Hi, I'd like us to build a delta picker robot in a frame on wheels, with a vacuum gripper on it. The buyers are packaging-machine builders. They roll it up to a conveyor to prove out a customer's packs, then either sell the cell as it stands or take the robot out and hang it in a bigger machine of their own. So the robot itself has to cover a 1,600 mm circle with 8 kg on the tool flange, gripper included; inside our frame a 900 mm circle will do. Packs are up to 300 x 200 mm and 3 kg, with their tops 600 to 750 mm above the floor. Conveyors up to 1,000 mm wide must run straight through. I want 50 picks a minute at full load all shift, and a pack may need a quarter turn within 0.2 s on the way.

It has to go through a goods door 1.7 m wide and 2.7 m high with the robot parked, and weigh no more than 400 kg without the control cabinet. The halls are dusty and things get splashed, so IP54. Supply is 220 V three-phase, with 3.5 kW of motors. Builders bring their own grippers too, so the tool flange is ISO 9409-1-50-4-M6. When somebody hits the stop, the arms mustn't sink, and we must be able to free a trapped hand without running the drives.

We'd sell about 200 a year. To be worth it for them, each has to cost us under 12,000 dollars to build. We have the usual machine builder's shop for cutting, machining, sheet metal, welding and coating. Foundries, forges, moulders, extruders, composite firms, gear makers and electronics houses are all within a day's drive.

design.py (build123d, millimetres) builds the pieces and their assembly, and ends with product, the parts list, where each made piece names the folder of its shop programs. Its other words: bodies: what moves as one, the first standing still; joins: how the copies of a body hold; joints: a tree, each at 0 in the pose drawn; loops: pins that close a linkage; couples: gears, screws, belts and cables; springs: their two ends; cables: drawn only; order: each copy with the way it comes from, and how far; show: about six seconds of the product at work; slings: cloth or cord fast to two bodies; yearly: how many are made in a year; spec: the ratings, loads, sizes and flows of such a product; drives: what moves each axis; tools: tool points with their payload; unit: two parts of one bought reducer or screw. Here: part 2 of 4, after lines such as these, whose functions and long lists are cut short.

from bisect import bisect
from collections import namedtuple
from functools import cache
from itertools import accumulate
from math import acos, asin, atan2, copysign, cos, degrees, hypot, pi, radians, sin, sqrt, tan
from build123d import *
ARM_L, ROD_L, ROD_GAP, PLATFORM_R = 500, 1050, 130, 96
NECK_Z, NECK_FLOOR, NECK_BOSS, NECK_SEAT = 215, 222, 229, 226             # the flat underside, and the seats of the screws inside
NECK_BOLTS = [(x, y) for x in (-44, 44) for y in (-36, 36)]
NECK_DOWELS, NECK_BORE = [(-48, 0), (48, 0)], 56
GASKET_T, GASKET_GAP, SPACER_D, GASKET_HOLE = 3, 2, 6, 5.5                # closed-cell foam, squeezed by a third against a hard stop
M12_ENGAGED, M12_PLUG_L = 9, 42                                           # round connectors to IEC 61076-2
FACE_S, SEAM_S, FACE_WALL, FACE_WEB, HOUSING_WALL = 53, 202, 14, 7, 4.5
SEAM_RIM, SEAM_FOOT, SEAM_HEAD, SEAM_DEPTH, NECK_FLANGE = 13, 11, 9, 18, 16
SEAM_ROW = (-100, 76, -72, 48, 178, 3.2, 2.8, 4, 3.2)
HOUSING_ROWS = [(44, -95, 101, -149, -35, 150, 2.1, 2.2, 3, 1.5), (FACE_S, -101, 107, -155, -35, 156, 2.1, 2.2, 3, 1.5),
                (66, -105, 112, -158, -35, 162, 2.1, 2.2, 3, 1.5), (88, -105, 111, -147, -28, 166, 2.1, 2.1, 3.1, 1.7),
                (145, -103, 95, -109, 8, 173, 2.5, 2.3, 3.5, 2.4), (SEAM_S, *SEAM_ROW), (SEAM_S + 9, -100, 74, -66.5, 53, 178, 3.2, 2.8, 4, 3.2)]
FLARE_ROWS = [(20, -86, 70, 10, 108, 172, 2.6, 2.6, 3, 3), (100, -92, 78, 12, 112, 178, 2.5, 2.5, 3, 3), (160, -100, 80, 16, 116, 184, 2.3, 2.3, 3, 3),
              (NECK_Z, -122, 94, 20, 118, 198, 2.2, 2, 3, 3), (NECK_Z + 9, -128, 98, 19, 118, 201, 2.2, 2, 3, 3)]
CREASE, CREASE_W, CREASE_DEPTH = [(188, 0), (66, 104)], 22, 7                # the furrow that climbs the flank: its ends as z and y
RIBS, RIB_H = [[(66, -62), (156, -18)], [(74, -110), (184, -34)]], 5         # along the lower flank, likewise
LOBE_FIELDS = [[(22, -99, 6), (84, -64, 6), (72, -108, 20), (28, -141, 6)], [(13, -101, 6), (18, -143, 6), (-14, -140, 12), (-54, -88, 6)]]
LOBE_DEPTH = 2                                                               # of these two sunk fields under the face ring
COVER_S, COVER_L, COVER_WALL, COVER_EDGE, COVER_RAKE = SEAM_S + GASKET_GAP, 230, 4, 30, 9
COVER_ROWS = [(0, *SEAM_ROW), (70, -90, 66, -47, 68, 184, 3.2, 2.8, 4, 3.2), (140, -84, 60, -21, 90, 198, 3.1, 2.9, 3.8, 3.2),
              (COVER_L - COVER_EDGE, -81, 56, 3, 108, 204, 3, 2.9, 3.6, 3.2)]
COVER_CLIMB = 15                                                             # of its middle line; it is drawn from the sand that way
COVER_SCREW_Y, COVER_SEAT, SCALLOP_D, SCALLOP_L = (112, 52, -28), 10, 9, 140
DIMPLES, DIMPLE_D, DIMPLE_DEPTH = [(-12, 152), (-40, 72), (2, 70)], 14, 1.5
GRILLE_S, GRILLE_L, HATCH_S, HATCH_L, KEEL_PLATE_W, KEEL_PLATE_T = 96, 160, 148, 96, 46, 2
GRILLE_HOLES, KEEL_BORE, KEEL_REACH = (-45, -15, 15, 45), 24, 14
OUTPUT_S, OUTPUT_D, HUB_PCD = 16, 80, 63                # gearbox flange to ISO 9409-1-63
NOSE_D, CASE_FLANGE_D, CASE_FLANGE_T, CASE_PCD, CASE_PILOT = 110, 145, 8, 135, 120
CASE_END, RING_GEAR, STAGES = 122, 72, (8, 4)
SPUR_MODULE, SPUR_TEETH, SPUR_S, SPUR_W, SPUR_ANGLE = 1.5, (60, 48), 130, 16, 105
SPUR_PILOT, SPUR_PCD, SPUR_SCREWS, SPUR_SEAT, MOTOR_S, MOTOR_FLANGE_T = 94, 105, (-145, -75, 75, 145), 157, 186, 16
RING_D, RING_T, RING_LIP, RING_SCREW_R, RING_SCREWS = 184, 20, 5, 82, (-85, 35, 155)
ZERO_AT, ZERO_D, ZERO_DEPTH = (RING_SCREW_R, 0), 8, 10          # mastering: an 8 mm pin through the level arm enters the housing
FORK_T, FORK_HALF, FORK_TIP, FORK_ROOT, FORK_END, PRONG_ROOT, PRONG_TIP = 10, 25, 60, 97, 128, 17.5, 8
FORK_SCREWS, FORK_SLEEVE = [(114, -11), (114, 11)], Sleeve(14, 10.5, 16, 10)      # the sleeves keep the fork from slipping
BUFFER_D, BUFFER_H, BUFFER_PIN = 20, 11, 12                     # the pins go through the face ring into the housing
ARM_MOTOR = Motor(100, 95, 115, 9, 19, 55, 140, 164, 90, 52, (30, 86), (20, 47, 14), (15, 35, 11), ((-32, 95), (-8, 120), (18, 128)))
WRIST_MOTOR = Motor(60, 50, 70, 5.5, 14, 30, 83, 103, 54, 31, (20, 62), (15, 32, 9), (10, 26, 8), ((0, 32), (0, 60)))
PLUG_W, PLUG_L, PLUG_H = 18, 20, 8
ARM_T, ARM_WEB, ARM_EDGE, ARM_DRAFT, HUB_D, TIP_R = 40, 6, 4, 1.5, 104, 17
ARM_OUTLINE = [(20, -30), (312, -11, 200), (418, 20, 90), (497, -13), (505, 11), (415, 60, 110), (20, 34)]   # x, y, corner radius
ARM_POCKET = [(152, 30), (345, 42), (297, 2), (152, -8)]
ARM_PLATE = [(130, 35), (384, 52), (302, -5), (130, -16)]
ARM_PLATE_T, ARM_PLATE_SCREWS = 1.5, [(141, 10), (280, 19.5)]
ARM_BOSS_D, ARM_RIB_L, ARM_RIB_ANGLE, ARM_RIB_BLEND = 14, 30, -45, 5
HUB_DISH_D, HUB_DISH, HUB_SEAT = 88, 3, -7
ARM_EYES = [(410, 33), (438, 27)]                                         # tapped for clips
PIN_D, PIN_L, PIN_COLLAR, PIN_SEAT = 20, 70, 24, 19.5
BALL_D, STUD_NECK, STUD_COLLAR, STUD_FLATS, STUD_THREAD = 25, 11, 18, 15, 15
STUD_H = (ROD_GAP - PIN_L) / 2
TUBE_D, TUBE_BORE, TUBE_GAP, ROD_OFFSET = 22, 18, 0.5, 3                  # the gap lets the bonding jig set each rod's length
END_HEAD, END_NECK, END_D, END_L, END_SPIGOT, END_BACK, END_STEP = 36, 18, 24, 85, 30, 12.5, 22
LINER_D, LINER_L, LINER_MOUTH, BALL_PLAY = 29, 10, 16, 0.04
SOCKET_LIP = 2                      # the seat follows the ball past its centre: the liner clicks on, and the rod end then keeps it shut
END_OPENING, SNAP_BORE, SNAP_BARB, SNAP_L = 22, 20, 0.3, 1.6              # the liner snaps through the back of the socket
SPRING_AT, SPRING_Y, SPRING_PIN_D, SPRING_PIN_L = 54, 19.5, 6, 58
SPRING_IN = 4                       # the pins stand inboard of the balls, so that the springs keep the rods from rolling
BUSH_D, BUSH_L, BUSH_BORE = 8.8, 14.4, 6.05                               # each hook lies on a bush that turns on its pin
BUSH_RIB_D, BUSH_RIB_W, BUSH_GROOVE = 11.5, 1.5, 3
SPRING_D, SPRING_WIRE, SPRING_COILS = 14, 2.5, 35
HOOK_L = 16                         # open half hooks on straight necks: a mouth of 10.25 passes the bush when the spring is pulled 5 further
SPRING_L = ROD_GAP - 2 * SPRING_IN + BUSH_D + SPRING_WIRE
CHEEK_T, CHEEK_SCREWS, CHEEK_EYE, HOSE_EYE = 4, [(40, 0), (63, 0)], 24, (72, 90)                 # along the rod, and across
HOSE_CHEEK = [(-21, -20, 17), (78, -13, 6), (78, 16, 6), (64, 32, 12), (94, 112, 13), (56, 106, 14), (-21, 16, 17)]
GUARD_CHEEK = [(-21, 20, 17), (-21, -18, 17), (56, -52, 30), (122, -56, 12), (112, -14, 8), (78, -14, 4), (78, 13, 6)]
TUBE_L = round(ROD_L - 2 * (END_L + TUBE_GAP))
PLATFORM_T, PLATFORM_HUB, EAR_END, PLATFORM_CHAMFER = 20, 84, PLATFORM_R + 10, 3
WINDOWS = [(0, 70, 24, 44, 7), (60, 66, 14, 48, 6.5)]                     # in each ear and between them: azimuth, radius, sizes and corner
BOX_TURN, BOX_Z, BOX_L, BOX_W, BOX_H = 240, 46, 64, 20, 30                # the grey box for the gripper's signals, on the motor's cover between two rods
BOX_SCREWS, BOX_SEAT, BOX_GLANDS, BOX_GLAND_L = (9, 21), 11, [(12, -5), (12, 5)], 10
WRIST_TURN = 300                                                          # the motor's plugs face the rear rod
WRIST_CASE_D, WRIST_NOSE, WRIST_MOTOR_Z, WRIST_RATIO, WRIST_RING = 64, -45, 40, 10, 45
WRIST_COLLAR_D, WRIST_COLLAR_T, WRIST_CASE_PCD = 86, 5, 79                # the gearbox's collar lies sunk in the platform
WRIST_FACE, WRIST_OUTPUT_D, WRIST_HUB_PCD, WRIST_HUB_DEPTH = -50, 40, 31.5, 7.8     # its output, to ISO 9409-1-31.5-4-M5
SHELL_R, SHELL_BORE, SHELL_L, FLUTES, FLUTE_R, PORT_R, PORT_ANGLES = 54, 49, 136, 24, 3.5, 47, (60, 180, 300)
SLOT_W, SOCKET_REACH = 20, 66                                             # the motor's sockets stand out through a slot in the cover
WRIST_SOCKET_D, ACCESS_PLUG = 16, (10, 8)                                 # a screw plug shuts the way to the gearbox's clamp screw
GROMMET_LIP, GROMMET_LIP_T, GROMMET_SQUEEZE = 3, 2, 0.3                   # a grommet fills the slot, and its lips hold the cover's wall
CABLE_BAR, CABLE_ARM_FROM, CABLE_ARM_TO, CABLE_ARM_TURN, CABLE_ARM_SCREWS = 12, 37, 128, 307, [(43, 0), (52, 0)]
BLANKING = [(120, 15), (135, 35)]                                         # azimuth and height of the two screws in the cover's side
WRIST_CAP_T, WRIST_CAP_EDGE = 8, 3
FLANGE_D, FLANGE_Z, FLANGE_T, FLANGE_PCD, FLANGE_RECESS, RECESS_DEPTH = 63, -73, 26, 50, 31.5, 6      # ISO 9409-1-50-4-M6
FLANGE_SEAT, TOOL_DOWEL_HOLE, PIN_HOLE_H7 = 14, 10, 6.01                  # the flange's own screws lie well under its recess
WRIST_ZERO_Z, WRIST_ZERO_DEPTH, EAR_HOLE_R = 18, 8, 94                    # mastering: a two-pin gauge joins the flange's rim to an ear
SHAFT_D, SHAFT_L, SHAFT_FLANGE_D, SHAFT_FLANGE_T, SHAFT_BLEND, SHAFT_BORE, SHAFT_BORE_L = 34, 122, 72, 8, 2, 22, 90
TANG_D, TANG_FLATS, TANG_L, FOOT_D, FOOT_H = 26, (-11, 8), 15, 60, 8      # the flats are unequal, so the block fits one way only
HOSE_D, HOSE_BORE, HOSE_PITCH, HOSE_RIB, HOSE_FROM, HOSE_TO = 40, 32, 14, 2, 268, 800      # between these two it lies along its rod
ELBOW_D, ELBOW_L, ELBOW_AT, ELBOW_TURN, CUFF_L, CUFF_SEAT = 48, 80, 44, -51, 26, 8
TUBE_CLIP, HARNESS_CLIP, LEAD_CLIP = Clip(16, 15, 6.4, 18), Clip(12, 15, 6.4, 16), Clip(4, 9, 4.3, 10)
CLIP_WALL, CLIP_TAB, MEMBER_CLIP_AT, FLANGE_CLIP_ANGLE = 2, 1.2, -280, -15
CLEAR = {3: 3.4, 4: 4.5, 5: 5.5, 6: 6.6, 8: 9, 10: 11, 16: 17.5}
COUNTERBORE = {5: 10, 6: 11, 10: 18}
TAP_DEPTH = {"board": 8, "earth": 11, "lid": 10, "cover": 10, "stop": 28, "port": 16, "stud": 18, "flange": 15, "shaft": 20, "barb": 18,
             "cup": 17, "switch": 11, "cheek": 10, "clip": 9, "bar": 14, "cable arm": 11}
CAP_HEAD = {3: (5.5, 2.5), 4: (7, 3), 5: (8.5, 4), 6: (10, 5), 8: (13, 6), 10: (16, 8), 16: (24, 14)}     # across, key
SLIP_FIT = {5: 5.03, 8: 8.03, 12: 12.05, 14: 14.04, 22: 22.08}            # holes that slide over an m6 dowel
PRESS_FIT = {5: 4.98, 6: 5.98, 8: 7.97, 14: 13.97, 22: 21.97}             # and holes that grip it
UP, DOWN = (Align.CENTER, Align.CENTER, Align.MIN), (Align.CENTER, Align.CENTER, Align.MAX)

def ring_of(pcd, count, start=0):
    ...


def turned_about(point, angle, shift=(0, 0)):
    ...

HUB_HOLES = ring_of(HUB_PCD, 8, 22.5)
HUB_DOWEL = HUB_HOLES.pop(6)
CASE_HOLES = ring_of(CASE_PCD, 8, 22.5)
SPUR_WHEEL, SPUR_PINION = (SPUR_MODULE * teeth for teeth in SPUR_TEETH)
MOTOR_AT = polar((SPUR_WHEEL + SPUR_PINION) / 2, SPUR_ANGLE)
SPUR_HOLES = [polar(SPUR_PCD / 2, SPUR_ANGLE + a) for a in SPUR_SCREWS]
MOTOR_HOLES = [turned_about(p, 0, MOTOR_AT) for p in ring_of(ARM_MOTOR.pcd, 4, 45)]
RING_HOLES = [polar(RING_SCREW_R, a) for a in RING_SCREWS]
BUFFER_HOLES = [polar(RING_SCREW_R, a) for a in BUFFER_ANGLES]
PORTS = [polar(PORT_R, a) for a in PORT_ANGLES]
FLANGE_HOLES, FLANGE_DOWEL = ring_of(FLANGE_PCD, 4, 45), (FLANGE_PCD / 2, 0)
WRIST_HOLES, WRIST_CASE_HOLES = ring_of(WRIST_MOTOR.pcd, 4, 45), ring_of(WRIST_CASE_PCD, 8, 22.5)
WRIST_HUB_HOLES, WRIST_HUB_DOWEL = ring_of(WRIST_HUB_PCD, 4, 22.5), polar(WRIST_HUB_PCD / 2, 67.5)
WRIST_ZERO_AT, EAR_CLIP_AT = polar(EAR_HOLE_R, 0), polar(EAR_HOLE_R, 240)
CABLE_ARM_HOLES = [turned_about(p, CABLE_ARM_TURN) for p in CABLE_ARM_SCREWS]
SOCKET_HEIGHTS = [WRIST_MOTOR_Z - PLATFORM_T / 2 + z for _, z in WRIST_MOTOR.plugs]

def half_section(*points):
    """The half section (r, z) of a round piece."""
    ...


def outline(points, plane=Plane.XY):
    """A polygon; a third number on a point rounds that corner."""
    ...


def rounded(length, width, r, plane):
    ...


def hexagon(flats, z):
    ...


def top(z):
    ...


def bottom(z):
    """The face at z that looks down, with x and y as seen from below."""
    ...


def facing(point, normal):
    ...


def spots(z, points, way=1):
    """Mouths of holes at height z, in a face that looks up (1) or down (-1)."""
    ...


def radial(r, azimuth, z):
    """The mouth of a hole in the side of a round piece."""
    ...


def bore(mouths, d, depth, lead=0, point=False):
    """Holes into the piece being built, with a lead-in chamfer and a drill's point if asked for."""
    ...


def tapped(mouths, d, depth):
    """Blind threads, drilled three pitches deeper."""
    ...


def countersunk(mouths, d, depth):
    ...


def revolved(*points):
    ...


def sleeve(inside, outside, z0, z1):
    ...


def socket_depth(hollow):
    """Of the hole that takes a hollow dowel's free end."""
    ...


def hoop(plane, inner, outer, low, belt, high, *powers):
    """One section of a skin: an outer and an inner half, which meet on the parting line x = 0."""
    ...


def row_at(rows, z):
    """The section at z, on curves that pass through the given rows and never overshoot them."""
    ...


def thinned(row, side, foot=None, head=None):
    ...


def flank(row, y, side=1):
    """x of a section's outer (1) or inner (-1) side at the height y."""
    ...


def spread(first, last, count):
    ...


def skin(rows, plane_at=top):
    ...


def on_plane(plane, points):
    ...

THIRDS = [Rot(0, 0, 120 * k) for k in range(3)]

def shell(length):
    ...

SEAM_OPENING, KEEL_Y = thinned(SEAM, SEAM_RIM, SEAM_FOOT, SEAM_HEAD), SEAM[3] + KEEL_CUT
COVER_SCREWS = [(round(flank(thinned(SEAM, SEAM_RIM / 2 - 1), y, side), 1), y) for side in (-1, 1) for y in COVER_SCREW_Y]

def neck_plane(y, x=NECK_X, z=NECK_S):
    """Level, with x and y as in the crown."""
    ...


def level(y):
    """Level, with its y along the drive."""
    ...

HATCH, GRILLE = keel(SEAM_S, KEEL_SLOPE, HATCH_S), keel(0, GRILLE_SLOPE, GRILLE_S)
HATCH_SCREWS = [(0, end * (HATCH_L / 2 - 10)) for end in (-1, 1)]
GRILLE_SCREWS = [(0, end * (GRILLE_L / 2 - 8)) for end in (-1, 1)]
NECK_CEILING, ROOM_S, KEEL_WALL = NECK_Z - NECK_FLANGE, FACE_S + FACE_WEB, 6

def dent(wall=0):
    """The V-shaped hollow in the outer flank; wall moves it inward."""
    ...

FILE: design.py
def along_flank(ends, section):
    """A body that follows the outer flank between two points; section(x, y, f) outlines it where it has f of its full size."""
    (z0, y0), (z1, y1) = ends
    with BuildPart() as body:
        loft([outline(section(flank(row_at(HOUSING_ROWS, z), y), y, sin(pi * t)), top(z))
              for t in spread(0, 1, 6) for z, y in [(z0 + (z1 - z0) * t, y0 + (y1 - y0) * t)]])
    return body.part


def crease(wall=0):
    def section(x, y, f):
        root = x + 2 - (CREASE_DEPTH + 2) * f - wall
        return [(root, y, 10), (root + 12, y - 1.6 * CREASE_W), (root + 30, y - 1.6 * CREASE_W), (root + 30, y + 3 * CREASE_W), (root + 6, y + 3 * CREASE_W)]
    return along_flank(CREASE, section)


def rib(ends):
    def section(x, y, f):
        crest = x - 1 + (RIB_H + 1) * f
        return [(crest + 2, y, 3), (crest - 18, y + 16), (crest - 18, y - 9)]
    return along_flank(ends, section)


@cache
def housing_outside():
    """The housing's outer body, which runs on past its four milled faces."""
    with BuildPart() as body:
        add(skin([row_at(HOUSING_ROWS, z) for z in spread(HOUSING_ROWS[0][0], HOUSING_ROWS[-1][0], 16)]))
        add(skin([row_at(FLARE_ROWS, y) for y in spread(FLARE_ROWS[0][0], FLARE_ROWS[-1][0], 8)], level))
        for hollow in (crease(), dent()):
            add(hollow, mode=Mode.SUBTRACT)
        for ends in RIBS:
            add(rib(ends))
    return body.part


@cache
def housing_room():
    """The cored room, behind the gearbox's boss and the rims of seam and neck."""
    w, rim = HOUSING_WALL, SEAM_S - SEAM_DEPTH
    with BuildPart() as room:
        add(skin([thinned(row_at(HOUSING_ROWS, z), w + 0.5, w + 1.5) for z in spread(ROOM_S - 2, rim + 2, 12)]))
        add(skin([thinned(row_at(FLARE_ROWS, y), w + 0.5) for y in spread(FLARE_ROWS[0][0] + 20, NECK_CEILING, 7)], level))
        for plane in (top(ROOM_S), bottom(rim), HATCH.offset(-KEEL_WALL).reverse()):
            split(bisect_by=plane, keep=Keep.TOP)
        for hollow in (crease(w), dent(w)):
            add(hollow, mode=Mode.SUBTRACT)
        revolve(half_section((0, FACE_S), (RING_D / 2 + 4, FACE_S), (RING_D / 2, FACE_S + FACE_WALL), (0, FACE_S + FACE_WALL)), Axis.Z, mode=Mode.SUBTRACT)
        extrude(hoop(top(rim - 1), *SEAM_OPENING[1:]), SEAM_DEPTH + 50, dir=(0, 0, 1))
    return room.part


def make_drive_housing():
    neck = neck_plane(NECK_Z)
    with BuildPart() as housing:
        add(housing_outside())
        for plane in (top(FACE_S), bottom(SEAM_S), level(NECK_Z), HATCH.reverse()):
            split(bisect_by=plane, keep=Keep.TOP)
        add(housing_room(), mode=Mode.SUBTRACT)
        bore([bottom(FACE_S)], CASE_PILOT, FACE_WALL + 1, lead=1)
        bore(spots(FACE_S, CASE_HOLES + RING_HOLES, -1), 5, FACE_WALL)
        bore(spots(FACE_S, BUFFER_HOLES, -1), BUFFER_PIN, FACE_WALL)
        bore(spots(FACE_S, [ZERO_AT], -1), ZERO_D, ZERO_DEPTH, lead=0.5, point=True)
        for field in LOBE_FIELDS:
            extrude(outline(field, top(FACE_S)), LOBE_DEPTH, dir=(0, 0, 1), mode=Mode.SUBTRACT)
        bore([neck], NECK_BORE, NECK_FLANGE)
        bore(on_plane(neck, NECK_BOLTS), 10, NECK_FLANGE)
        bore(on_plane(neck, NECK_DOWELS), PRESS_FIT[8], 12, lead=0.5, point=True)
        tapped(spots(SEAM_S, COVER_SCREWS), 4, TAP_DEPTH["cover"])
        bore([HATCH], KEEL_BORE, KEEL_REACH)                                  # shows a leak of the gearbox, and drains it
        bore(on_plane(HATCH, HATCH_SCREWS), 4, KEEL_REACH)
    return housing.part


COVER_BELT = COVER_ROWS[-1][4]


def raked(z):
    """The cover's sections lean more and more toward its end, so that the top overhangs."""
    return Plane(Pos(0, COVER_BELT, z) * Rot(COVER_RAKE * min(z / COVER_ROWS[-1][0], 1), 0, 0) * Pos(0, -COVER_BELT, 0))


def cover_skin(wall=0):
    """The cover's outside, or with wall the room in it, whose rim is wider for the screws."""
    last, r = COVER_ROWS[-1], COVER_EDGE - wall
    rows = [thinned(row_at(COVER_ROWS, z), wall and wall + (SEAM_RIM + 0.5 - wall) * max(1 - z / 150, 0) ** 1.8, 1.2 * wall, wall)
            for z in spread(0, last[0], 14)]
    edge = rows[-1]
    for a in spread(0, 85, 5)[1:]:                                              # the rounded end, whose foot goes on climbing
        on, inward = r * sin(radians(a)), r - r * cos(radians(a))
        rows.append((last[0] + on, *thinned(edge, inward, inward + on * tan(radians(COVER_CLIMB + COVER_RAKE + 2)))[1:]))
    return skin(rows, raked)


COVER_END = raked(COVER_ROWS[-1][0] + COVER_EDGE * sin(radians(85)))


@cache
def cover_outside():
    with BuildPart() as body:
        add(cover_skin())
        split(bisect_by=GRILLE, keep=Keep.BOTTOM)
        with Locations(*on_plane(COVER_END.offset(DIMPLE_D - DIMPLE_DEPTH), DIMPLES)):
            Sphere(DIMPLE_D, rotation=(90, 0, 0), mode=Mode.SUBTRACT)
        for x, y in COVER_SCREWS:                                               # fan-shaped scallops for the screws, open to the side
            out, fan = copysign(1, x), SCALLOP_L * tan(radians(COVER_CLIMB + 2))
            loft([rounded(40, wide, SCALLOP_D / 2 - 0.1, Plane((x + out * (20 - SCALLOP_D / 2 - lean), y + up, z)))
                  for z, wide, up, lean in ((COVER_SEAT, SCALLOP_D, 0, 0), (COVER_SEAT + SCALLOP_L, SCALLOP_D + fan, fan / 2, 2.8))], mode=Mode.SUBTRACT)
    return body.part


@cache
def cover_room():
    """The cored room."""
    with BuildPart() as room:
        add(cover_skin(COVER_WALL))
        for plane in (GRILLE.offset(-COVER_WALL), COVER_END.offset(-COVER_WALL - DIMPLE_DEPTH)):
            split(bisect_by=plane, keep=Keep.BOTTOM)
    return room.part


def make_motor_cover():
    with BuildPart() as cover:
        add(cover_outside())
        add(cover_room(), mode=Mode.SUBTRACT)
        bore(spots(COVER_SEAT, COVER_SCREWS), CLEAR[4], COVER_SEAT)
        bore(on_plane(GRILLE, [(0, y) for y in GRILLE_HOLES]), KEEL_BORE, KEEL_REACH)
        bore(on_plane(GRILLE, GRILLE_SCREWS), 4, KEEL_REACH)
    return cover.part


def make_cover_gasket():
    with BuildPart() as gasket:
        extrude(hoop(Plane.XY, *SEAM_ROW), GASKET_T, dir=(0, 0, 1))
        split(bisect_by=level(KEEL_Y), keep=Keep.BOTTOM)
        extrude(hoop(Plane.XY, *SEAM_OPENING[1:]), GASKET_T, dir=(0, 0, 1), mode=Mode.SUBTRACT)
        bore(spots(GASKET_T, COVER_SCREWS), GASKET_HOLE, GASKET_T)
    return gasket.part


def make_grille():
    with BuildPart() as grille:
        with BuildSketch():
            RectangleRounded(KEEL_PLATE_W, GRILLE_L, 8)
            with Locations(*[(0, y) for y in GRILLE_HOLES]), GridLocations(14, 0, 2, 1):
                SlotOverall(22, 8, rotation=90, mode=Mode.SUBTRACT)
        extrude(amount=KEEL_PLATE_T)
        bore(spots(KEEL_PLATE_T, GRILLE_SCREWS), CLEAR[4], KEEL_PLATE_T)
    return grille.part


def make_cover_filter():
    with BuildPart() as mat:
        Box(KEEL_BORE + 6, GRILLE_L - 36, 4, align=DOWN)
    return mat.part


def make_access_plate():
    with BuildPart() as plate:
        extrude(rounded(KEEL_PLATE_W, HATCH_L, 8, Plane.XY), KEEL_PLATE_T)
        bore(spots(KEEL_PLATE_T, HATCH_SCREWS), CLEAR[4], KEEL_PLATE_T)
    return plate.part


def make_access_gasket():
    with BuildPart() as gasket:
        extrude(rounded(KEEL_PLATE_W, HATCH_L, 8, Plane.XY), GASKET_T)
        bore([top(GASKET_T)], KEEL_BORE, GASKET_T)
        bore(spots(GASKET_T, HATCH_SCREWS), GASKET_HOLE, GASKET_T)
    return gasket.part


RING_BORE, RING_POCKET = NOSE_D + 1, CASE_FLANGE_D + 0.2


def make_face_ring():
    """Hides the gearbox's screws and props the buffers; z = 0 is its outer face."""
    r, pocket = RING_D / 2, RING_POCKET / 2
    with BuildPart() as ring:
        revolve(half_section((RING_BORE / 2, 0), (r - 2, 0), (r, 2), (r, RING_T), (pocket + 0.5, RING_T), (pocket, RING_T - 0.5), (pocket, RING_LIP),
                             (RING_BORE / 2, RING_LIP)), Axis.Z)
        countersunk(spots(0, RING_HOLES, -1), 5, RING_T)
        bore(spots(0, BUFFER_HOLES, -1), SLIP_FIT[BUFFER_PIN], RING_T)
        bore(spots(0, [ZERO_AT], -1), CLEAR[ZERO_D], RING_T)
    return ring.part


def make_buffer():
    """A steel pin whose head has a jacket of 1.5 mm polyurethane, drawn as one."""
    pin, end = BUFFER_PIN / 2, -RING_T - FACE_WALL
    with BuildPart() as buffer:
        revolve(outline([(0, end), (pin, end), (pin, 0), (BUFFER_D / 2, 0), (BUFFER_D / 2, BUFFER_H, 2), (0, BUFFER_H)], Plane.XZ), Axis.Z)
        extrude(hexagon(6, BUFFER_H), -6, mode=Mode.SUBTRACT)
    return buffer.part


# ---- Bought drives, drawn part by part
def inner_ring(bore_d, outside, width):
    """Inner ring with its row of balls."""
    pitch, ball = (bore_d + outside) / 4, 0.14 * (outside - bore_d)
    with BuildPart() as ring:
        add(sleeve(bore_d, 2 * pitch - ball, 0, width))
        with Locations((0, 0, width / 2)):
            Torus(pitch, ball)
    return ring.part


def outer_ring(bore_d, outside, width):
    pitch, ball = (bore_d + outside) / 4, 0.14 * (outside - bore_d)
    with BuildPart() as ring:
        add(sleeve(2 * pitch + ball, outside, 0, width))
        with Locations((0, 0, width / 2)):
            Torus(pitch, ball + 0.03, mode=Mode.SUBTRACT)
    return ring.part


OUTPUT_BEARING, INPUT_BEARING, WRIST_BEARING = (70, 100, 16), (30, 42, 7), (35, 55, 10)
OUTPUT_BEARINGS_S, INPUT_BEARINGS_S, WRIST_BEARINGS_Z = (34, 52), (112, 148), (-42, -28)
PLANET_PIN, MESH = 12, 0.4
CLAMP, WRIST_CLAMP = facing((16, -8, 158), (0, -1, 0)), facing((5, 11, 28), (1, 0, 0))      # where the clamp screws bear


def stage(ring, ratio):
    """Pitch diameters of sun and planet, and of the circle that the planets run on."""
    sun = ring / (ratio - 1)
    return sun, (ring - sun) / 2, (ring + sun) / 2


FAST, SLOW, WRIST_STAGE = stage(RING_GEAR, STAGES[0]), stage(RING_GEAR, STAGES[1]), stage(WRIST_RING, WRIST_RATIO)


def make_gearbox_case():
    flange, seat = FACE_S - CASE_FLANGE_T, OUTPUT_BEARING[1] / 2
    with BuildPart() as case:
        revolve(half_section((seat, 23), (NOSE_D / 2 - 1, 23), (NOSE_D / 2, 24), (NOSE_D / 2, flange), (CASE_FLANGE_D / 2, flange),
                             (CASE_FLANGE_D / 2, FACE_S),
                             (CASE_PILOT / 2 - 0.02, FACE_S), (CASE_PILOT / 2 - 0.02, 63), (58, 65), (58, CASE_END), (SPUR_PILOT / 2, CASE_END),
                             (SPUR_PILOT / 2, CASE_END + 2), (19, CASE_END + 2), (19, 119), (21, 119), (21, 110),
                             (RING_GEAR / 2, 110), (RING_GEAR / 2, 70), (46, 70), (46, 68), (seat, 68)), Axis.Z)
        bore(spots(FACE_S, CASE_HOLES), CLEAR[5], CASE_FLANGE_T)
        bore(spots(CASE_END, SPUR_HOLES), 5, 12)
    return case.part


def make_gearbox_output():
    r, journal = OUTPUT_D / 2, OUTPUT_BEARING[0] / 2
    with BuildPart() as output:
        revolve(half_section((0, 22), (20, 22), (20, OUTPUT_S), (r - 0.5, OUTPUT_S), (r - 0.02, OUTPUT_S + 0.5), (r - 0.02, 34), (journal, 34),
                             (journal, 72), (12, 72), (12, 44), (0, 44)), Axis.Z)
        with Locations(*spots(72, ring_of(SLOW[2], 3))):
            Cylinder(PLANET_PIN / 2, 17, align=UP)
        bore(spots(OUTPUT_S, HUB_HOLES, -1), 6, 15)
        bore(spots(OUTPUT_S, [HUB_DOWEL], -1), 6, 7)
    return output.part


def make_gearbox_carrier():
    """The slow stage's sun, on the fast stage's planet carrier."""
    sun = (SLOW[0] - MESH) / 2
    with BuildPart() as carrier:
        revolve(half_section((0, 71), (sun, 71), (sun, 90), (33, 90), (33, 96), (0, 96)), Axis.Z)
        with Locations(*spots(96, ring_of(FAST[2], 3))):
            Cylinder(PLANET_PIN / 2, 12, align=UP)
    return carrier.part


def clamp_hole(seat, d, to_slit):
    bore([seat.offset(20)], CAP_HEAD[d][0] + 0.5, 20)
    bore([seat], CLEAR[d], to_slit)
    bore([seat], d, 30)


def make_gearbox_input():
    """The fast stage's sun, on one shaft with the spur wheel."""
    sun, hub, rim, (front, rear) = (FAST[0] - MESH) / 2, INPUT_BEARING[0] / 2, (SPUR_WHEEL - MESH) / 2, INPUT_BEARINGS_S
    a, b, end = SPUR_S, SPUR_S + SPUR_W, rear + INPUT_BEARING[2] - 0.5
    return revolved((0, 96.5), (sun, 96.5), (sun, 109), (hub + 1, 109), (hub + 1, front), (hub, front), (hub, a + 5), (rim - 7, a + 5), (rim - 7, a),
                    (rim, a), (rim, b), (rim - 7, b), (rim - 7, b - 5), (hub + 1, b - 5), (hub + 1, rear), (hub, rear), (hub, end), (10, end),
                    (10, front + 3), (0, front + 3))


def make_spur_pinion():
    """Comes loose with the gearbox; its slit collar grips the motor's shaft."""
    rim, grip, a, b, z = (SPUR_PINION - MESH) / 2, ARM_MOTOR.shaft / 2, SPUR_S, SPUR_S + SPUR_W, CLAMP.origin.Z
    with BuildPart() as pinion:
        revolve(half_section((grip, a), (rim, a), (rim, b), (rim - 7, b), (rim - 7, a + 6), (12, a + 6), (12, z - 9), (23, z - 9), (23, z + 9),
                             (grip + 0.5, z + 9), (grip, z + 8.5)), Axis.Z)
        with Locations((16, 0, z)):
            Box(16, 1.5, 18, mode=Mode.SUBTRACT)
        clamp_hole(CLAMP, 5, 8)
    return pinion.part


def make_slow_planet():
    return sleeve(PLANET_PIN, SLOW[1] - MESH, 73, 89)


def make_fast_planet():
    return sleeve(PLANET_PIN, FAST[1] - MESH, 97, 108)


def make_output_seal():
    r, lip = OUTPUT_BEARING[1] / 2 + 0.3, OUTPUT_D / 2
    return revolved((lip + 2, 24), (r, 24), (r, 32), (r - 2, 32), (r - 2, 26), (lip + 3, 26), (lip + 2, 31), (lip - 0.5, 31), (lip - 0.5, 29))


def square_flange(motor, z, notch=0):
    """A servo's square outline with cut corners; notch hollows them for the screws."""
    with BuildSketch(top(z)) as shape:
        Rectangle(motor.square, motor.square)
        Circle(motor.pcd / 2 + motor.hole, mode=Mode.INTERSECT)
        if notch:
            with Locations(*ring_of(motor.pcd + notch, 4, 45)):
                Circle(1.45 * notch, mode=Mode.SUBTRACT)
    return shape.sketch


def make_spur_case():
    """Holds the spur stage and its grease, and carries the motor."""
    tower, motor = SPUR_PINION / 2 + 8, spots(MOTOR_S, [MOTOR_AT])
    with BuildPart() as case:
        add(sleeve(0, 116, CASE_END, SPUR_SEAT))
        with Locations((*MOTOR_AT, 0)):
            add(sleeve(0, 2 * tower, CASE_END, MOTOR_S))
        extrude(Pos(*MOTOR_AT, 0) * square_flange(ARM_MOTOR, MOTOR_S), -MOTOR_FLANGE_T)
        bore([bottom(CASE_END)], SPUR_PILOT + 0.04, INPUT_BEARINGS_S[1] - CASE_END, lead=0.5)
        bore([bottom(INPUT_BEARINGS_S[1])], INPUT_BEARING[1], INPUT_BEARING[2])
        bore(motor, SPUR_PINION + 5, MOTOR_S - SPUR_S + 2)
        bore(motor, ARM_MOTOR.pilot + 0.04, 4, lead=0.5)
        bore(spots(SPUR_SEAT, SPUR_HOLES), CLEAR[5], SPUR_SEAT - CASE_END)
        bore(spots(MOTOR_S, MOTOR_HOLES), 8, MOTOR_FLANGE_T)
    return case.part


def rear_seat(motor):
    return motor.stack[1] + motor.square * 0.12


def motor_frame(motor):
    """Flange, body and rear shield; z = 0 is the flange's face, and the shaft points to -z."""
    flange, (_, front, front_w), (_, rear, rear_w), seat = motor.square / 10, motor.front, motor.rear, rear_seat(motor)
    room = motor.stator / 2
    with BuildPart() as frame:
        extrude(square_flange(motor, 0), flange)
        extrude(square_flange(motor, flange, notch=motor.hole * 0.85), motor.body - flange)
        revolve(half_section((0, -3), (motor.pilot / 2 - 0.5, -3), (motor.pilot / 2, -2.5), (motor.pilot / 2, 0), (0, 0)), Axis.Z)
        revolve(half_section((0, -3), (motor.front[0] / 2 + 1, -3), (motor.front[0] / 2 + 1, 1), (front / 2 - 2, 1), (front / 2 - 2, 2),
                             (front / 2, 2), (front / 2, 2 + front_w), (room, 2 + front_w),
                             (room, seat), (rear / 2, seat), (rear / 2, seat + rear_w), (room - 4, seat + rear_w), (room - 4, motor.body + 1),
                             (0, motor.body + 1)), Axis.Z, mode=Mode.SUBTRACT)
        with Locations(*[(x, motor.square / 2, z) for x, z in motor.plugs]):
            Box(PLUG_W, PLUG_H * motor.square / 60, PLUG_L, align=(Align.CENTER, Align.MIN, Align.CENTER))
        bore(spots(flange, ring_of(motor.pcd, 4, 45)), motor.hole, flange)
    return frame.part

def make_wrist_motor_frame():
    """With an M12 socket on each of its two terminal boxes."""
    root = WRIST_MOTOR.square / 2 + PLUG_H
    with BuildPart() as frame:
        add(motor_frame(WRIST_MOTOR))
        with Locations(*[facing((x, root, z), (0, 1, 0)) for x, z in WRIST_MOTOR.plugs]):
            Cylinder(WRIST_SOCKET_D / 2, SOCKET_REACH - M12_ENGAGED - 1 - root, align=UP)
            Cylinder(6, SOCKET_REACH - root, align=UP)
    return frame.part


def motor_stator(motor):
    return sleeve(motor.bore, motor.stator, *motor.stack)


def motor_winding(motor):
    """The end turns that stand out of one end of the stack."""
    with BuildPart() as turns:
        high = motor.square * 0.09
        revolve(outline([(motor.bore / 2 + 2, 0), (motor.stator / 2 - 3, 0), (motor.stator / 2 - 3, high, 2.5), (motor.bore / 2 + 2, high, 2.5)],
                        Plane.XZ), Axis.Z)
    return turns.part


def motor_rotor(motor):
    tip, front, rear, magnets, (z0, z1), seat = motor.shaft / 2, motor.front[0] / 2, motor.rear[0] / 2, motor.bore / 2 - 0.6, motor.stack, rear_seat(motor)
    return revolved((0, -motor.stick), (tip - 0.5, -motor.stick), (tip, 0.5 - motor.stick), (tip, -3), (front, -3), (front, 2 + motor.front[2]),
                    (front + 2, 2 + motor.front[2]), (front + 2, z0),
                    (magnets, z0), (magnets, z1), (rear + 2, z1), (rear + 2, seat), (rear, seat), (rear, motor.body), (4, motor.body),
                    (4, motor.body + 10), (0, motor.body + 10))


def encoder(motor):
    """Stands on the motor's rear face, round the end of the shaft."""
    r, z = motor.stator / 2 - 2, motor.body
    return revolved((motor.rear[0] / 2 + 1, z), (r, z), (r, z + 2), (21, z + 2), (21, z + 15), (0, z + 15), (0, z + 12), (18, z + 12), (18, z + 3),
                    (motor.rear[0] / 2 + 1, z + 3))


def encoder_disc(motor):
    return sleeve(8, 34, motor.body + 6, motor.body + 8)


def encoder_cap(motor):
    r, z, end = motor.stator / 2 + 1.5, motor.body, motor.length
    with BuildPart() as cap:
        revolve(outline([(r - 2.5, z), (r, z), (r - 1, end, 3), (0, end), (0, end - 2), (r - 3.5, end - 2)], Plane.XZ), Axis.Z)
    return cap.part


BRAKE_S = rear_seat(ARM_MOTOR) + ARM_MOTOR.rear[2]


def make_brake():
    """Coil, sprung armature and backing plate."""
    r, z = ARM_MOTOR.stator / 2 - 4, BRAKE_S
    return revolved((14, z), (r, z), (r, z + 28), (20, z + 28), (20, z + 25), (35, z + 25), (35, z + 20), (14, z + 20))


def make_brake_disc():
    return sleeve(ARM_MOTOR.rear[0], 68, BRAKE_S + 20.2, BRAKE_S + 24.8)


WRIST_COLLAR_Z = PLATFORM_T / 2 - WRIST_COLLAR_T
WRIST_ACCESS = WRIST_CLAMP.offset(WRIST_MOTOR.square / 2 - WRIST_CLAMP.origin.X)


def make_wrist_case():
    """10:1 flange planetary gearbox, in the platform's coordinates."""
    r, seat, plate, lip = WRIST_CASE_D / 2 - 0.02, WRIST_BEARING[1] / 2, PLATFORM_T / 2, WRIST_OUTPUT_D / 2 + 0.2
    with BuildPart() as case:
        extrude(square_flange(WRIST_MOTOR, plate), WRIST_MOTOR_Z - plate)
        revolve(half_section((0, WRIST_NOSE), (r - 1, WRIST_NOSE), (r, WRIST_NOSE + 1), (r, WRIST_COLLAR_Z), (WRIST_COLLAR_D / 2, WRIST_COLLAR_Z),
                             (WRIST_COLLAR_D / 2, plate), (0, plate)), Axis.Z)
        revolve(half_section((0, WRIST_NOSE), (lip, WRIST_NOSE), (lip, -43), (25, -43), (25, -42), (seat, -42), (seat, -18), (25, -18), (25, -16),
                             (WRIST_RING / 2, -16), (WRIST_RING / 2, 4), (8, 4), (8, 7), (18, 7), (18, WRIST_MOTOR_Z - 4),
                             (WRIST_MOTOR.pilot / 2 + 0.02, WRIST_MOTOR_Z - 4), (WRIST_MOTOR.pilot / 2 + 0.02, WRIST_MOTOR_Z), (0, WRIST_MOTOR_Z)),
                Axis.Z, mode=Mode.SUBTRACT)
        bore(spots(WRIST_MOTOR_Z, WRIST_HOLES), 5, 14)
        bore(spots(plate, WRIST_CASE_HOLES), CLEAR[4], WRIST_COLLAR_T)
        bore([WRIST_ACCESS], ACCESS_PLUG[0], 25)
    return case.part


def make_access_plug():
    d, length = ACCESS_PLUG
    with BuildPart() as plug:
        Cylinder(d / 2, length, align=DOWN)
        extrude(hexagon(5, 0), -4, mode=Mode.SUBTRACT)
    return plug.part


def make_wrist_output():
    r, journal = WRIST_OUTPUT_D / 2 - 0.01, WRIST_BEARING[0] / 2
    with BuildPart() as output:
        revolve(half_section((0, -22), (10, -22), (10, WRIST_FACE), (r - 0.5, WRIST_FACE), (r, WRIST_FACE + 0.5), (r, -42), (journal, -42),
                             (journal, -18), (20, -18), (20, -10), (0, -10)), Axis.Z)
        with Locations(*spots(-10, ring_of(WRIST_STAGE[2], 3))):
            Cylinder(4, 12, align=UP)
        bore(spots(WRIST_FACE, WRIST_HUB_HOLES, -1), 5, WRIST_HUB_DEPTH)
        bore(spots(WRIST_FACE, [WRIST_HUB_DOWEL], -1), SLIP_FIT[5], 6)
    return output.part


def make_wrist_input():
    sun, grip = (WRIST_STAGE[0] - MESH) / 2, WRIST_MOTOR.shaft / 2
    with BuildPart() as shaft:
        revolve(half_section((0, -9.5), (sun, -9.5), (sun, 3), (7.95, 3), (7.95, 7.5), (11, 7.5), (11, 22), (16, 22), (16, 34), (grip + 0.5, 34),
                             (grip, 33.5), (grip, 9.5), (0, 9.5)), Axis.Z)
        with Locations((0, 11.5, 28)):
            Box(1.5, 11, 12, mode=Mode.SUBTRACT)
        clamp_hole(WRIST_CLAMP, 4, 5)
    return shaft.part


def make_wrist_planet():
    return sleeve(8, WRIST_STAGE[1] - MESH, -9, 2)


# ---- Upper arm
def arm_casting():
    with BuildSketch() as side:
        add(outline(ARM_OUTLINE))
        Circle(HUB_D / 2)
        fillet(side.vertices().filter_by(lambda v: 20 < v.X < HUB_D / 2), 20)
        with Locations((ARM_L, 0)):
            Circle(TIP_R)
        fillet(side.vertices().filter_by(lambda v: abs(hypot(v.X - ARM_L, v.Y) - TIP_R) < 0.01 and v.X < ARM_L + TIP_R - 1), 30)
    boss = ARM_PLATE_SCREWS[1]
    with BuildSketch(top(ARM_T / 2)) as pocket:
        add(outline([(*p, 7) for p in ARM_POCKET]))
        with Locations(turned_about((ARM_RIB_L / 2, 0), ARM_RIB_ANGLE, boss)):
            SlotCenterToCenter(ARM_RIB_L, ARM_BOSS_D, ARM_RIB_ANGLE, mode=Mode.SUBTRACT)
        fillet(pocket.vertices(Select.LAST).sort_by_distance((*boss, 0))[-2:], ARM_RIB_BLEND)
    with BuildPart() as arm:
        extrude(side.sketch, ARM_T / 2, taper=ARM_DRAFT)
        fillet(arm.faces().sort_by(Axis.Z)[-1].edges(), ARM_EDGE)
        extrude(pocket.sketch, -(ARM_T - ARM_WEB) / 2, taper=2, mode=Mode.SUBTRACT)
        fillet(arm.faces().filter_by(Axis.Z).sort_by(Axis.Z)[1].edges(), 3)
        mirror(about=Plane.XY)
    return arm.part


def make_upper_arm():
    half = ARM_T / 2
    with BuildPart() as arm:
        add(arm_casting())
        bore([top(half)], OUTPUT_D, half - OUTPUT_S, lead=0.5)
        bore([bottom(-half)], HUB_DISH_D, HUB_DISH)
        bore(spots(half, HUB_HOLES), CLEAR[6], ARM_T)
        bore(spots(-half, HUB_HOLES, -1), COUNTERBORE[6], half + HUB_SEAT)
        bore(spots(half, [HUB_DOWEL]), PRESS_FIT[6], ARM_T)
        tapped(spots(half, FORK_SCREWS), 10, TAP_DEPTH["stop"])
        bore(spots(half, FORK_SCREWS), PRESS_FIT[FORK_SLEEVE.d], FORK_SLEEVE.pressed, lead=0.5)
        bore(spots(-half, [ZERO_AT], -1), ZERO_D, ARM_T, lead=1)
        bore(spots(half, ARM_PLATE_SCREWS), 5, ARM_T)
        bore(spots(half, ARM_EYES), 6, ARM_T)
        bore(spots(half, [(ARM_L, 0)]), PIN_COLLAR + 1, half - PIN_SEAT)
        bore(spots(PIN_SEAT, [(ARM_L, 0)]), PIN_D, ARM_T, lead=0.5)
    return arm.part


def make_stop_fork():
    """Lies on the back of the arm, with its prongs toward the hub; it is renewed after a crash."""
    side = [(FORK_END, FORK_HALF, 4), (FORK_TIP, FORK_HALF, 2), (FORK_TIP, FORK_HALF - PRONG_TIP, 2), (FORK_ROOT + 2, FORK_HALF - PRONG_ROOT - 0.5, 6)]
    with BuildPart() as fork:
        extrude(outline(side + [(x, -y, r) for x, y, r in reversed(side)]), FORK_T)
        bore(spots(FORK_T, FORK_SCREWS), CLEAR[10], FORK_T)
        bore(spots(0, FORK_SCREWS, -1), SLIP_FIT[FORK_SLEEVE.d], socket_depth(FORK_SLEEVE), lead=0.5)
    return fork.part


def make_arm_plate():
    with BuildPart() as plate:
        extrude(outline([(*p, 4) for p in ARM_PLATE]), ARM_PLATE_T, dir=(0, 0, 1))
        bore(spots(ARM_PLATE_T, ARM_PLATE_SCREWS), CLEAR[5], ARM_PLATE_T)
    return plate.part


PIN_FIT, PIN_END = PIN_D - 0.05, PIN_D - 2              # set in retaining compound


def make_cross_pin():
    half, r, end = PIN_L / 2, PIN_FIT / 2, PIN_END / 2
    with BuildPart() as pin:
        revolve(half_section((0, -half), (end - 0.5, -half), (end, 0.5 - half), (end, -ARM_T / 2 - 3), (r, -ARM_T / 2), (r, PIN_SEAT),
                             (PIN_COLLAR / 2, PIN_SEAT), (PIN_COLLAR / 2, PIN_SEAT + 2),
                             (end, PIN_SEAT + 5), (end, half - 0.5), (end - 0.5, half), (0, half)), Axis.Z)
        tapped([top(half), bottom(-half)], 10, TAP_DEPTH["stud"])
    return pin.part


STUD_RELIEF, STUD_COLLAR_H, STUD_CONE, STUD_TOP, NECK_BLEND = (7.8, 3), 5, 15, STUD_H + 12, 2.5


def make_ball_stud():
    """z = 0 is the shoulder."""
    r, neck, (relief, relief_l) = BALL_D / 2, STUD_NECK / 2, STUD_RELIEF
    with BuildPart() as stud:
        revolve(outline([(0, -STUD_THREAD), (4, -STUD_THREAD), (5, 1 - STUD_THREAD), (5, -relief_l), (relief / 2, -relief_l), (relief / 2, 0),
                         (STUD_COLLAR / 2, 0), (STUD_COLLAR / 2, STUD_COLLAR_H),
                         (neck, STUD_CONE, NECK_BLEND), (neck, STUD_H), (0, STUD_H)], Plane.XZ), Axis.Z)
        with Locations((0, 0, STUD_H)):
            Sphere(r)
        split(bisect_by=top(STUD_TOP), keep=Keep.BOTTOM)
        fillet(stud.edges().filter_by(GeomType.CIRCLE).filter_by(lambda e: abs(e.radius - neck) < 0.01 and e.arc_center.Z > STUD_CONE + 3),
               NECK_BLEND)
        with Locations((0, STUD_FLATS / 2 + 5, 0), (0, -STUD_FLATS / 2 - 5, 0)):
            Box(STUD_COLLAR, 10, STUD_CONE, align=UP, mode=Mode.SUBTRACT)
    return stud.part


ELBOW_BARB = facing((ELBOW_D / 2, 0, ELBOW_AT), (1, 0, 0))       # the root of its barb


def make_hose_elbow():
    """z = 0 is its foot, and the tube plugs into its other end."""
    r = ELBOW_D / 2
    with BuildPart() as elbow:
        revolve(outline([(0, 0), (15, 0), (15, 14), (r, 17, 4), (r, ELBOW_L - 9, 6), (12, ELBOW_L - 9), (12, ELBOW_L), (0, ELBOW_L)], Plane.XZ), Axis.Z)
        add(ELBOW_BARB.location * revolved((0, -r), (HOSE_D / 2, -r), (HOSE_D / 2, 1), (HOSE_BORE / 2, 1), (HOSE_BORE / 2, CUFF_L + 3), (0, CUFF_L + 3)))
        bore([ELBOW_BARB.offset(CUFF_L + 3)], 26, CUFF_L + r + 12)
        bore([top(ELBOW_L)], TUBE_CLIP.bore, ELBOW_L - ELBOW_AT)
        bore([bottom(0)], 8, 15)
    return elbow.part


# ---- Rods
END_CONE, END_BORE, END_BORE_L, SPIGOT_D = (24, 36), 12, 44, TUBE_BORE - 0.3
LINER_FIT, SNAP_NECK, SNAP_CATCH = LINER_D - 0.01, END_OPENING - 0.1, -END_BACK - 0.1


def make_rod_end():
    """The ball's centre is the origin; z runs along the rod and x toward the stud."""
    neck, r, spigot, end = END_NECK / 2, END_D / 2, SPIGOT_D / 2, END_L + END_SPIGOT
    with BuildPart() as blank:
        revolve(half_section((0, 0), (neck, 0), (neck, END_CONE[0]), (r, END_CONE[1]), (r, END_L), (spigot, END_L), (spigot, end - 1),
                             (spigot - 1, end), (0, end)), Axis.Z)
        Sphere(END_HEAD / 2)
        fillet(blank.edges().filter_by(GeomType.CIRCLE).filter_by(lambda e: abs(e.radius - neck) < 0.01 and e.arc_center.Z < END_CONE[0] - 1),
               NECK_BLEND)
        bore([top(end)], END_BORE, END_BORE_L, point=True)
    with BuildPart() as rod_end:
        with Locations((-ROD_OFFSET, 0, 0)):
            add(blank.part)
        with Locations((SOCKET_LIP, 0, END_STEP)):
            Box(END_HEAD, END_HEAD + 2, 50, align=(Align.MIN, Align.CENTER, Align.MAX), mode=Mode.SUBTRACT)
        with Locations((-END_BACK, 0, END_STEP)):
            Box(END_HEAD, END_HEAD + 2, 50, align=(Align.MAX, Align.CENTER, Align.MAX), mode=Mode.SUBTRACT)
        mouth = facing((SOCKET_LIP, 0, 0), (1, 0, 0))
        bore([mouth], LINER_D, SOCKET_LIP + LINER_L, lead=0.4)
        bore([mouth], END_OPENING, SOCKET_LIP + END_BACK)
        bore([facing((SPRING_IN, r, SPRING_AT), (0, 1, 0))], SPRING_PIN_D, END_D)
    return rod_end.part


CHEEK_FACE = Plane((-END_BACK, 0, 0), (0, 0, 1), (-1, 0, 0))


def make_faced_rod_end():
    """A rod end whose back is flat all along, and tapped for a plate."""
    with BuildPart() as rod_end:
        add(make_rod_end())
        split(bisect_by=CHEEK_FACE, keep=Keep.BOTTOM)
        tapped(on_plane(CHEEK_FACE, CHEEK_SCREWS), 5, TAP_DEPTH["cheek"])
    return rod_end.part


def cheek(points, eyes=()):
    """The ball's centre lies under the origin, and the rod runs along x."""
    with BuildPart() as plate:
        extrude(outline(points), CHEEK_T, dir=(0, 0, 1))
        bore([top(CHEEK_T)], CHEEK_EYE, CHEEK_T)
        bore(spots(CHEEK_T, CHEEK_SCREWS), CLEAR[5], CHEEK_T)
        if eyes:
            bore(spots(CHEEK_T, eyes), CLEAR[8], CHEEK_T)
    return plate.part


def make_hose_plate():
    return cheek(HOSE_CHEEK, [HOSE_EYE])


def make_guard_plate():
    return cheek(GUARD_CHEEK)


def make_liner():
    """The ball's centre is the origin, and the ball comes in from +z."""
    r, seat, neck, barb = LINER_FIT / 2, BALL_D / 2 + BALL_PLAY, SNAP_NECK / 2, END_OPENING / 2 + SNAP_BARB
    catch, end, hole = SNAP_CATCH, -END_BACK - SNAP_L, SNAP_BORE / 2
    with BuildPart() as liner:
        revolve(half_section((LINER_MOUTH / 2, SOCKET_LIP), (r - 0.2, SOCKET_LIP), (r, SOCKET_LIP - 0.2), (r, 0.6 - LINER_L), (r - 0.6, -LINER_L),
                             (neck, -LINER_L), (neck, catch), (barb, catch), (barb, catch - 0.3), (neck - 0.25, end), (hole, end),
                             (hole, -LINER_L), (LINER_MOUTH / 2, -LINER_L)), Axis.Z)
        Sphere(seat, mode=Mode.SUBTRACT)
    return liner.part


def make_rod_tube():
    return sleeve(TUBE_BORE, TUBE_D, 0, TUBE_L)


SPRING_PIN_FIT, E_CLIP = SPRING_PIN_D - 0.05, (5, 11, 0.7)              # DIN 6799: groove, outside, thickness
E_CLIP_Y, E_GROOVE_W = SPRING_Y + BUSH_L / 2 + 0.1, E_CLIP[2] + 0.05


def make_spring_pin():
    r, half, root, far = SPRING_PIN_FIT / 2, SPRING_PIN_L / 2, E_CLIP[0] / 2, E_CLIP_Y + E_GROOVE_W
    end = [(r, E_CLIP_Y), (root, E_CLIP_Y), (root, far), (r, far), (r, half - 0.3), (r - 0.3, half), (0, half)]
    return revolved(*end, *[(x, -z) for x, z in reversed(end)])


def make_spring_bush():
    r, rib, near = BUSH_D / 2, BUSH_RIB_D / 2, BUSH_GROOVE / 2
    end = [(r, near), (rib, near), (rib, near + BUSH_RIB_W), (r, near + BUSH_RIB_W), (r, BUSH_L / 2), (BUSH_BORE / 2, BUSH_L / 2)]
    return revolved(*end, *[(x, -z) for x, z in reversed(end)])


def make_e_clip():
    """Open toward x."""
    groove, outside, t = E_CLIP
    with BuildPart() as clip:
        add(sleeve(groove, outside, 0, t))
        Box(outside, 4.1, t, align=(Align.MIN, Align.CENTER, Align.MIN), mode=Mode.SUBTRACT)
    return clip.part


def make_spring():
    """An extension spring whose hooks are open toward -x; its coils are drawn as a tube."""
    bend, wire = (SPRING_D - SPRING_WIRE) / 2, SPRING_WIRE / 2
    with BuildPart() as spring:
        with BuildSketch(top(bend)) as section, Locations((bend, 0)):
            Circle(wire)
        revolve(section.sketch, Axis((0, 0, bend), (0, 1, 0)), 180)
        extrude(section.sketch, HOOK_L - bend)
        mirror(about=top(SPRING_L / 2))
        add(sleeve(2 * (bend - wire), SPRING_D, HOOK_L, SPRING_L - HOOK_L))
        Box(2 * SPRING_D, 2 * SPRING_D, SPRING_L, align=UP, mode=Mode.INTERSECT)
    return spring.part


def rings_along(edges):
    """Planes across a line, a third of a rib's pitch apart, that do not twist."""
    marks = [(edges[0] @ 0, edges[0] % 0)]
    for edge in edges:
        marks += [(edge @ u, edge % u) for u in spread(0, 1, 3 * round(edge.length / HOSE_PITCH))[1:]]
    planes = [Plane(marks[0][0], z_dir=marks[0][1])]
    for at, heading in marks[1:]:
        planes.append(Plane(at, planes[-1].x_dir - heading * planes[-1].x_dir.dot(heading), heading))
    return planes


def disc(plane, d):
    with BuildSketch(plane) as shape:
        Circle(d / 2)
    return shape.sketch


def make_hose():
    """Ribbed from cuff to cuff, as it hangs: from its elbow behind the near rod, along that rod, and in a loop to the gripper."""
    with BuildLine() as middle:
        for (a, leaves), (b, arrives) in zip(HOSE_WAY, HOSE_WAY[1:]):
            handle = 0.36 * (b - a).length
            Bezier(a, a + leaves * handle, b - arrives * handle, b)
    rings = rings_along(middle.wire().order_edges())
    ribs = [k for k in range(9, len(rings) - 6) if k % 3 < 2]
    with BuildPart() as hose:
        loft([disc(ring, HOSE_D - 2 * HOSE_RIB * (k not in ribs)) for k, ring in enumerate(rings)], ruled=True)
        loft([disc(ring, HOSE_BORE) for ring in (rings[0].offset(-2), *rings[1::3], rings[-1].offset(2))], ruled=True, mode=Mode.SUBTRACT)
    return hose.part


def tie(reach=0, r=0):
    """A cable tie round a rod, and round what lies reach along x from it."""
    def loop(grow):
        with BuildSketch() as shape:
            Circle(TUBE_D / 2 + grow)
            if reach:
                with Locations((reach, 0)):
                    Circle(r + grow)
                lean = (TUBE_D / 2 - r) / reach
                ends = [(x + (size + grow) * lean, (size + grow) * sqrt(1 - lean ** 2)) for x, size in ((0, TUBE_D / 2), (reach, r))]
                Polygon(*[(x, -y) for x, y in ends], *reversed(ends), align=None)
        return shape.sketch
    with BuildPart() as band:
        extrude(loop(1.2), 2.4, both=True)
        with Locations((-TUBE_D / 2 - 2.5, 0, 0)):
            Box(5, 6, 6)
        extrude(loop(0), 3, both=True, mode=Mode.SUBTRACT)
    return band.part


HOSE_REACH, HARNESS_REACH, HARNESS_R = (TUBE_D + HOSE_D) / 2, 19, 8


def make_hose_tie():
    return tie(HOSE_REACH, HOSE_D / 2)


def make_harness_tie():
    return tie(HARNESS_REACH, HARNESS_R)


def make_rod_tie():
    return tie()


def clip_eye(clip):
    """Middle of a clip's loop, as y and z from its screw."""
    return clip.reach, clip.bore / 2 + CLIP_WALL


def p_clip(clip):
    """What it grips runs along x; band and lining are drawn as one."""
    with BuildPart() as loop:
        with BuildSketch(Plane.YZ):
            with Locations((-clip.band / 2, 0)):
                Rectangle(clip.reach + clip.band / 2, CLIP_TAB, align=Align.MIN)
            with Locations(clip_eye(clip)):
                Circle(clip.bore / 2 + CLIP_WALL)
                Circle(clip.bore / 2, mode=Mode.SUBTRACT)
        extrude(amount=clip.band / 2, both=True)
        bore([top(CLIP_TAB)], clip.hole, CLIP_TAB)
    return loop.part


# ---- Platform, fourth axis and gripper
@cache
def platform_outline():
    with BuildSketch() as shape:
        Circle(PLATFORM_HUB)
        with PolarLocations(0, 3):
            Rectangle(EAR_END, PIN_L, align=(Align.MIN, Align.CENTER))
        fillet(shape.vertices().filter_by(lambda v: hypot(v.X, v.Y) < PLATFORM_HUB + 1), 10)
    return shape.sketch


PLATFORM_PORTS = [turned_about(p, WRIST_TURN) for p in PORTS]
PLATFORM_HOLES = [turned_about(p, WRIST_TURN) for p in WRIST_CASE_HOLES]
STUD_MOUTHS = [Plane(turn * facing((PLATFORM_R, side * PIN_L / 2, 0), (0, side, 0)).location) for turn in THIRDS for side in (1, -1)]


def make_platform():
    half = PLATFORM_T / 2
    with BuildPart() as platform:
        extrude(platform_outline(), half, both=True)
        chamfer(platform.faces().sort_by(Axis.Z)[-1].edges().filter_by(lambda e: abs(e.length - PIN_L) < 0.1), PLATFORM_CHAMFER)
        with BuildSketch():
            for azimuth, r, *sizes in WINDOWS:
                with PolarLocations(r, 3, azimuth):
                    RectangleRounded(*sizes)
        extrude(amount=half, both=True, mode=Mode.SUBTRACT)
        bore([top(half)], WRIST_COLLAR_D + 0.4, WRIST_COLLAR_T)
        bore([top(WRIST_COLLAR_Z)], WRIST_CASE_D, PLATFORM_T, lead=0.5)
        bore(spots(half, PLATFORM_PORTS), CLEAR[5], PLATFORM_T)
        bore(spots(half, [*PLATFORM_HOLES, EAR_CLIP_AT]), 4, PLATFORM_T)
        bore(spots(half, [WRIST_ZERO_AT]), 6, PLATFORM_T)
        tapped(STUD_MOUTHS, 10, TAP_DEPTH["stud"])
        tapped(spots(-half, CABLE_ARM_HOLES, -1), 4, TAP_DEPTH["cable arm"])
    return platform.part


BOX_SEATS = [facing((BOX_SEAT, 0, z), (1, 0, 0)) for z in BOX_SCREWS]


def make_signal_box():
    """x = 0 bears on the cover, and its glands point down."""
    with BuildPart() as box:
        Box(BOX_L, BOX_W, BOX_H, align=(Align.MIN, Align.CENTER, Align.MIN))
        fillet(box.edges().filter_by(lambda e: e.center().X > 0.1), 4)
        with Locations(*[(x, y, 4) for x, y in BOX_GLANDS]):
            Cylinder(4.5, BOX_GLAND_L + 4, align=DOWN)
        bore(spots(-BOX_GLAND_L, BOX_GLANDS, -1), LEAD_CLIP.bore, BOX_GLAND_L)
        bore(BOX_SEATS, CLEAR[4], BOX_SEAT)
        bore([seat.offset(BOX_L - BOX_SEAT) for seat in BOX_SEATS], 8, BOX_L - BOX_SEAT)
    return box.part


CABLE_ARM_SEAT = Plane((CABLE_ARM_TO, 0, -CABLE_BAR / 2), (0, 0, 1), (1, 0, 0))


def make_cable_arm():
    """x counts from the platform's centre, and z = 0 bears on its underside."""
    with BuildPart() as arm:
        with Locations((CABLE_ARM_FROM, 0, 0)):
            Box(CABLE_ARM_TO - CABLE_ARM_FROM, CABLE_BAR, CABLE_BAR, align=(Align.MIN, Align.CENTER, Align.MAX))
        bore(spots(0, CABLE_ARM_SCREWS), CLEAR[4], CABLE_BAR)
        tapped([CABLE_ARM_SEAT], 6, TAP_DEPTH["bar"])
    return arm.part


BLANKING_MOUTHS = [radial(SHELL_R, azimuth, z) for azimuth, z in BLANKING]
BOX_MOUTHS = [radial(SHELL_R, BOX_TURN, BOX_Z + z) for z in BOX_SCREWS]


def make_wrist_cover():
    with BuildPart() as cover:
        add(shell(SHELL_L))
        with BuildSketch(Plane.YZ):
            SlotCenterToCenter(2 * SOCKET_HEIGHTS[-1], SLOT_W, rotation=90)
        extrude(amount=SHELL_R, mode=Mode.SUBTRACT)
        bore(BLANKING_MOUTHS + BOX_MOUTHS, 4, SHELL_R - SHELL_BORE + 1)
    return cover.part


def slot_filling(over):
    """The outline of the cover's slot, so much larger, on a block that reaches through the wall."""
    with BuildPart() as block:
        with BuildSketch(Plane.YZ):
            SlotCenterToCenter(2 * SOCKET_HEIGHTS[-1], SLOT_W + 2 * over, rotation=90)
        extrude(amount=2 * SHELL_R)
    return block.part


def make_wrist_grommet():
    """Goes over the motor's sockets; the cover then slides down its groove. In the cover's coordinates, as moulded."""
    inside, outside = 2 * (SHELL_BORE - GROMMET_LIP_T), 2 * (SHELL_R + GROMMET_LIP_T)
    with BuildPart() as grommet:
        add(sleeve(inside, outside, 0, SHELL_L))
        add(slot_filling(GROMMET_LIP), mode=Mode.INTERSECT)
        add(sleeve(2 * SHELL_BORE, 2 * SHELL_R, 0, SHELL_L) - slot_filling(GROMMET_SQUEEZE), mode=Mode.SUBTRACT)
        bore([radial(outside / 2, 0, z) for z in SOCKET_HEIGHTS], WRIST_SOCKET_D - 2 * GROMMET_SQUEEZE, outside - inside)
    return grommet.part


def make_wrist_cap():
    with BuildPart() as cap:
        revolve(outline([(0, 0), (SHELL_R, 0), (SHELL_R, WRIST_CAP_T, WRIST_CAP_EDGE), (0, WRIST_CAP_T)], Plane.XZ), Axis.Z)
        countersunk(spots(WRIST_CAP_T, PORTS), 5, WRIST_CAP_T)
    return cap.part


FLANGE_BACK, FLANGE_PILOT, FLANGE_BORE, FLANGE_DOWEL_HOLE = WRIST_FACE - FLANGE_Z, WRIST_OUTPUT_D + 0.02, 16, 7
WRIST_ZERO_MOUTH, FLANGE_CLIP_MOUTH = radial(FLANGE_D / 2, 180, WRIST_ZERO_Z), radial(FLANGE_D / 2, FLANGE_CLIP_ANGLE, WRIST_ZERO_Z)


def make_tool_flange():
    """z = 0 is the tool face, to ISO 9409-1-50-4-M6; its back is screwed to the gearbox's output."""
    r, pilot, recess = FLANGE_D / 2, FLANGE_PILOT / 2, FLANGE_RECESS / 2
    with BuildPart() as flange:
        revolve(half_section((recess + 0.5, 0), (r - 0.5, 0), (r, 0.5), (r, FLANGE_T - 1), (r - 1, FLANGE_T), (pilot + 0.4, FLANGE_T),
                             (pilot, FLANGE_T - 0.4), (pilot, FLANGE_BACK), (FLANGE_BORE / 2, FLANGE_BACK), (FLANGE_BORE / 2, RECESS_DEPTH),
                             (recess, RECESS_DEPTH), (recess, 0.5)), Axis.Z)
        bore(spots(0, WRIST_HUB_HOLES, -1), CLEAR[5], FLANGE_BACK)
        bore(spots(0, WRIST_HUB_HOLES, -1), COUNTERBORE[5], FLANGE_SEAT)
        bore(spots(FLANGE_BACK, [WRIST_HUB_DOWEL]), PRESS_FIT[5], FLANGE_DOWEL_HOLE, point=True)
        tapped(spots(0, FLANGE_HOLES, -1), 6, TAP_DEPTH["flange"])
        bore(spots(0, [FLANGE_DOWEL], -1), PIN_HOLE_H7, TOOL_DOWEL_HOLE, point=True)
        bore([WRIST_ZERO_MOUTH], 6, WRIST_ZERO_DEPTH, point=True)
        tapped([FLANGE_CLIP_MOUTH], 4, TAP_DEPTH["clip"])
    return flange.part


SHAFT_SPIGOT, SHAFT_END = (FLANGE_RECESS - 0.04, 4), SHAFT_L + FOOT_H + TANG_L - 0.5
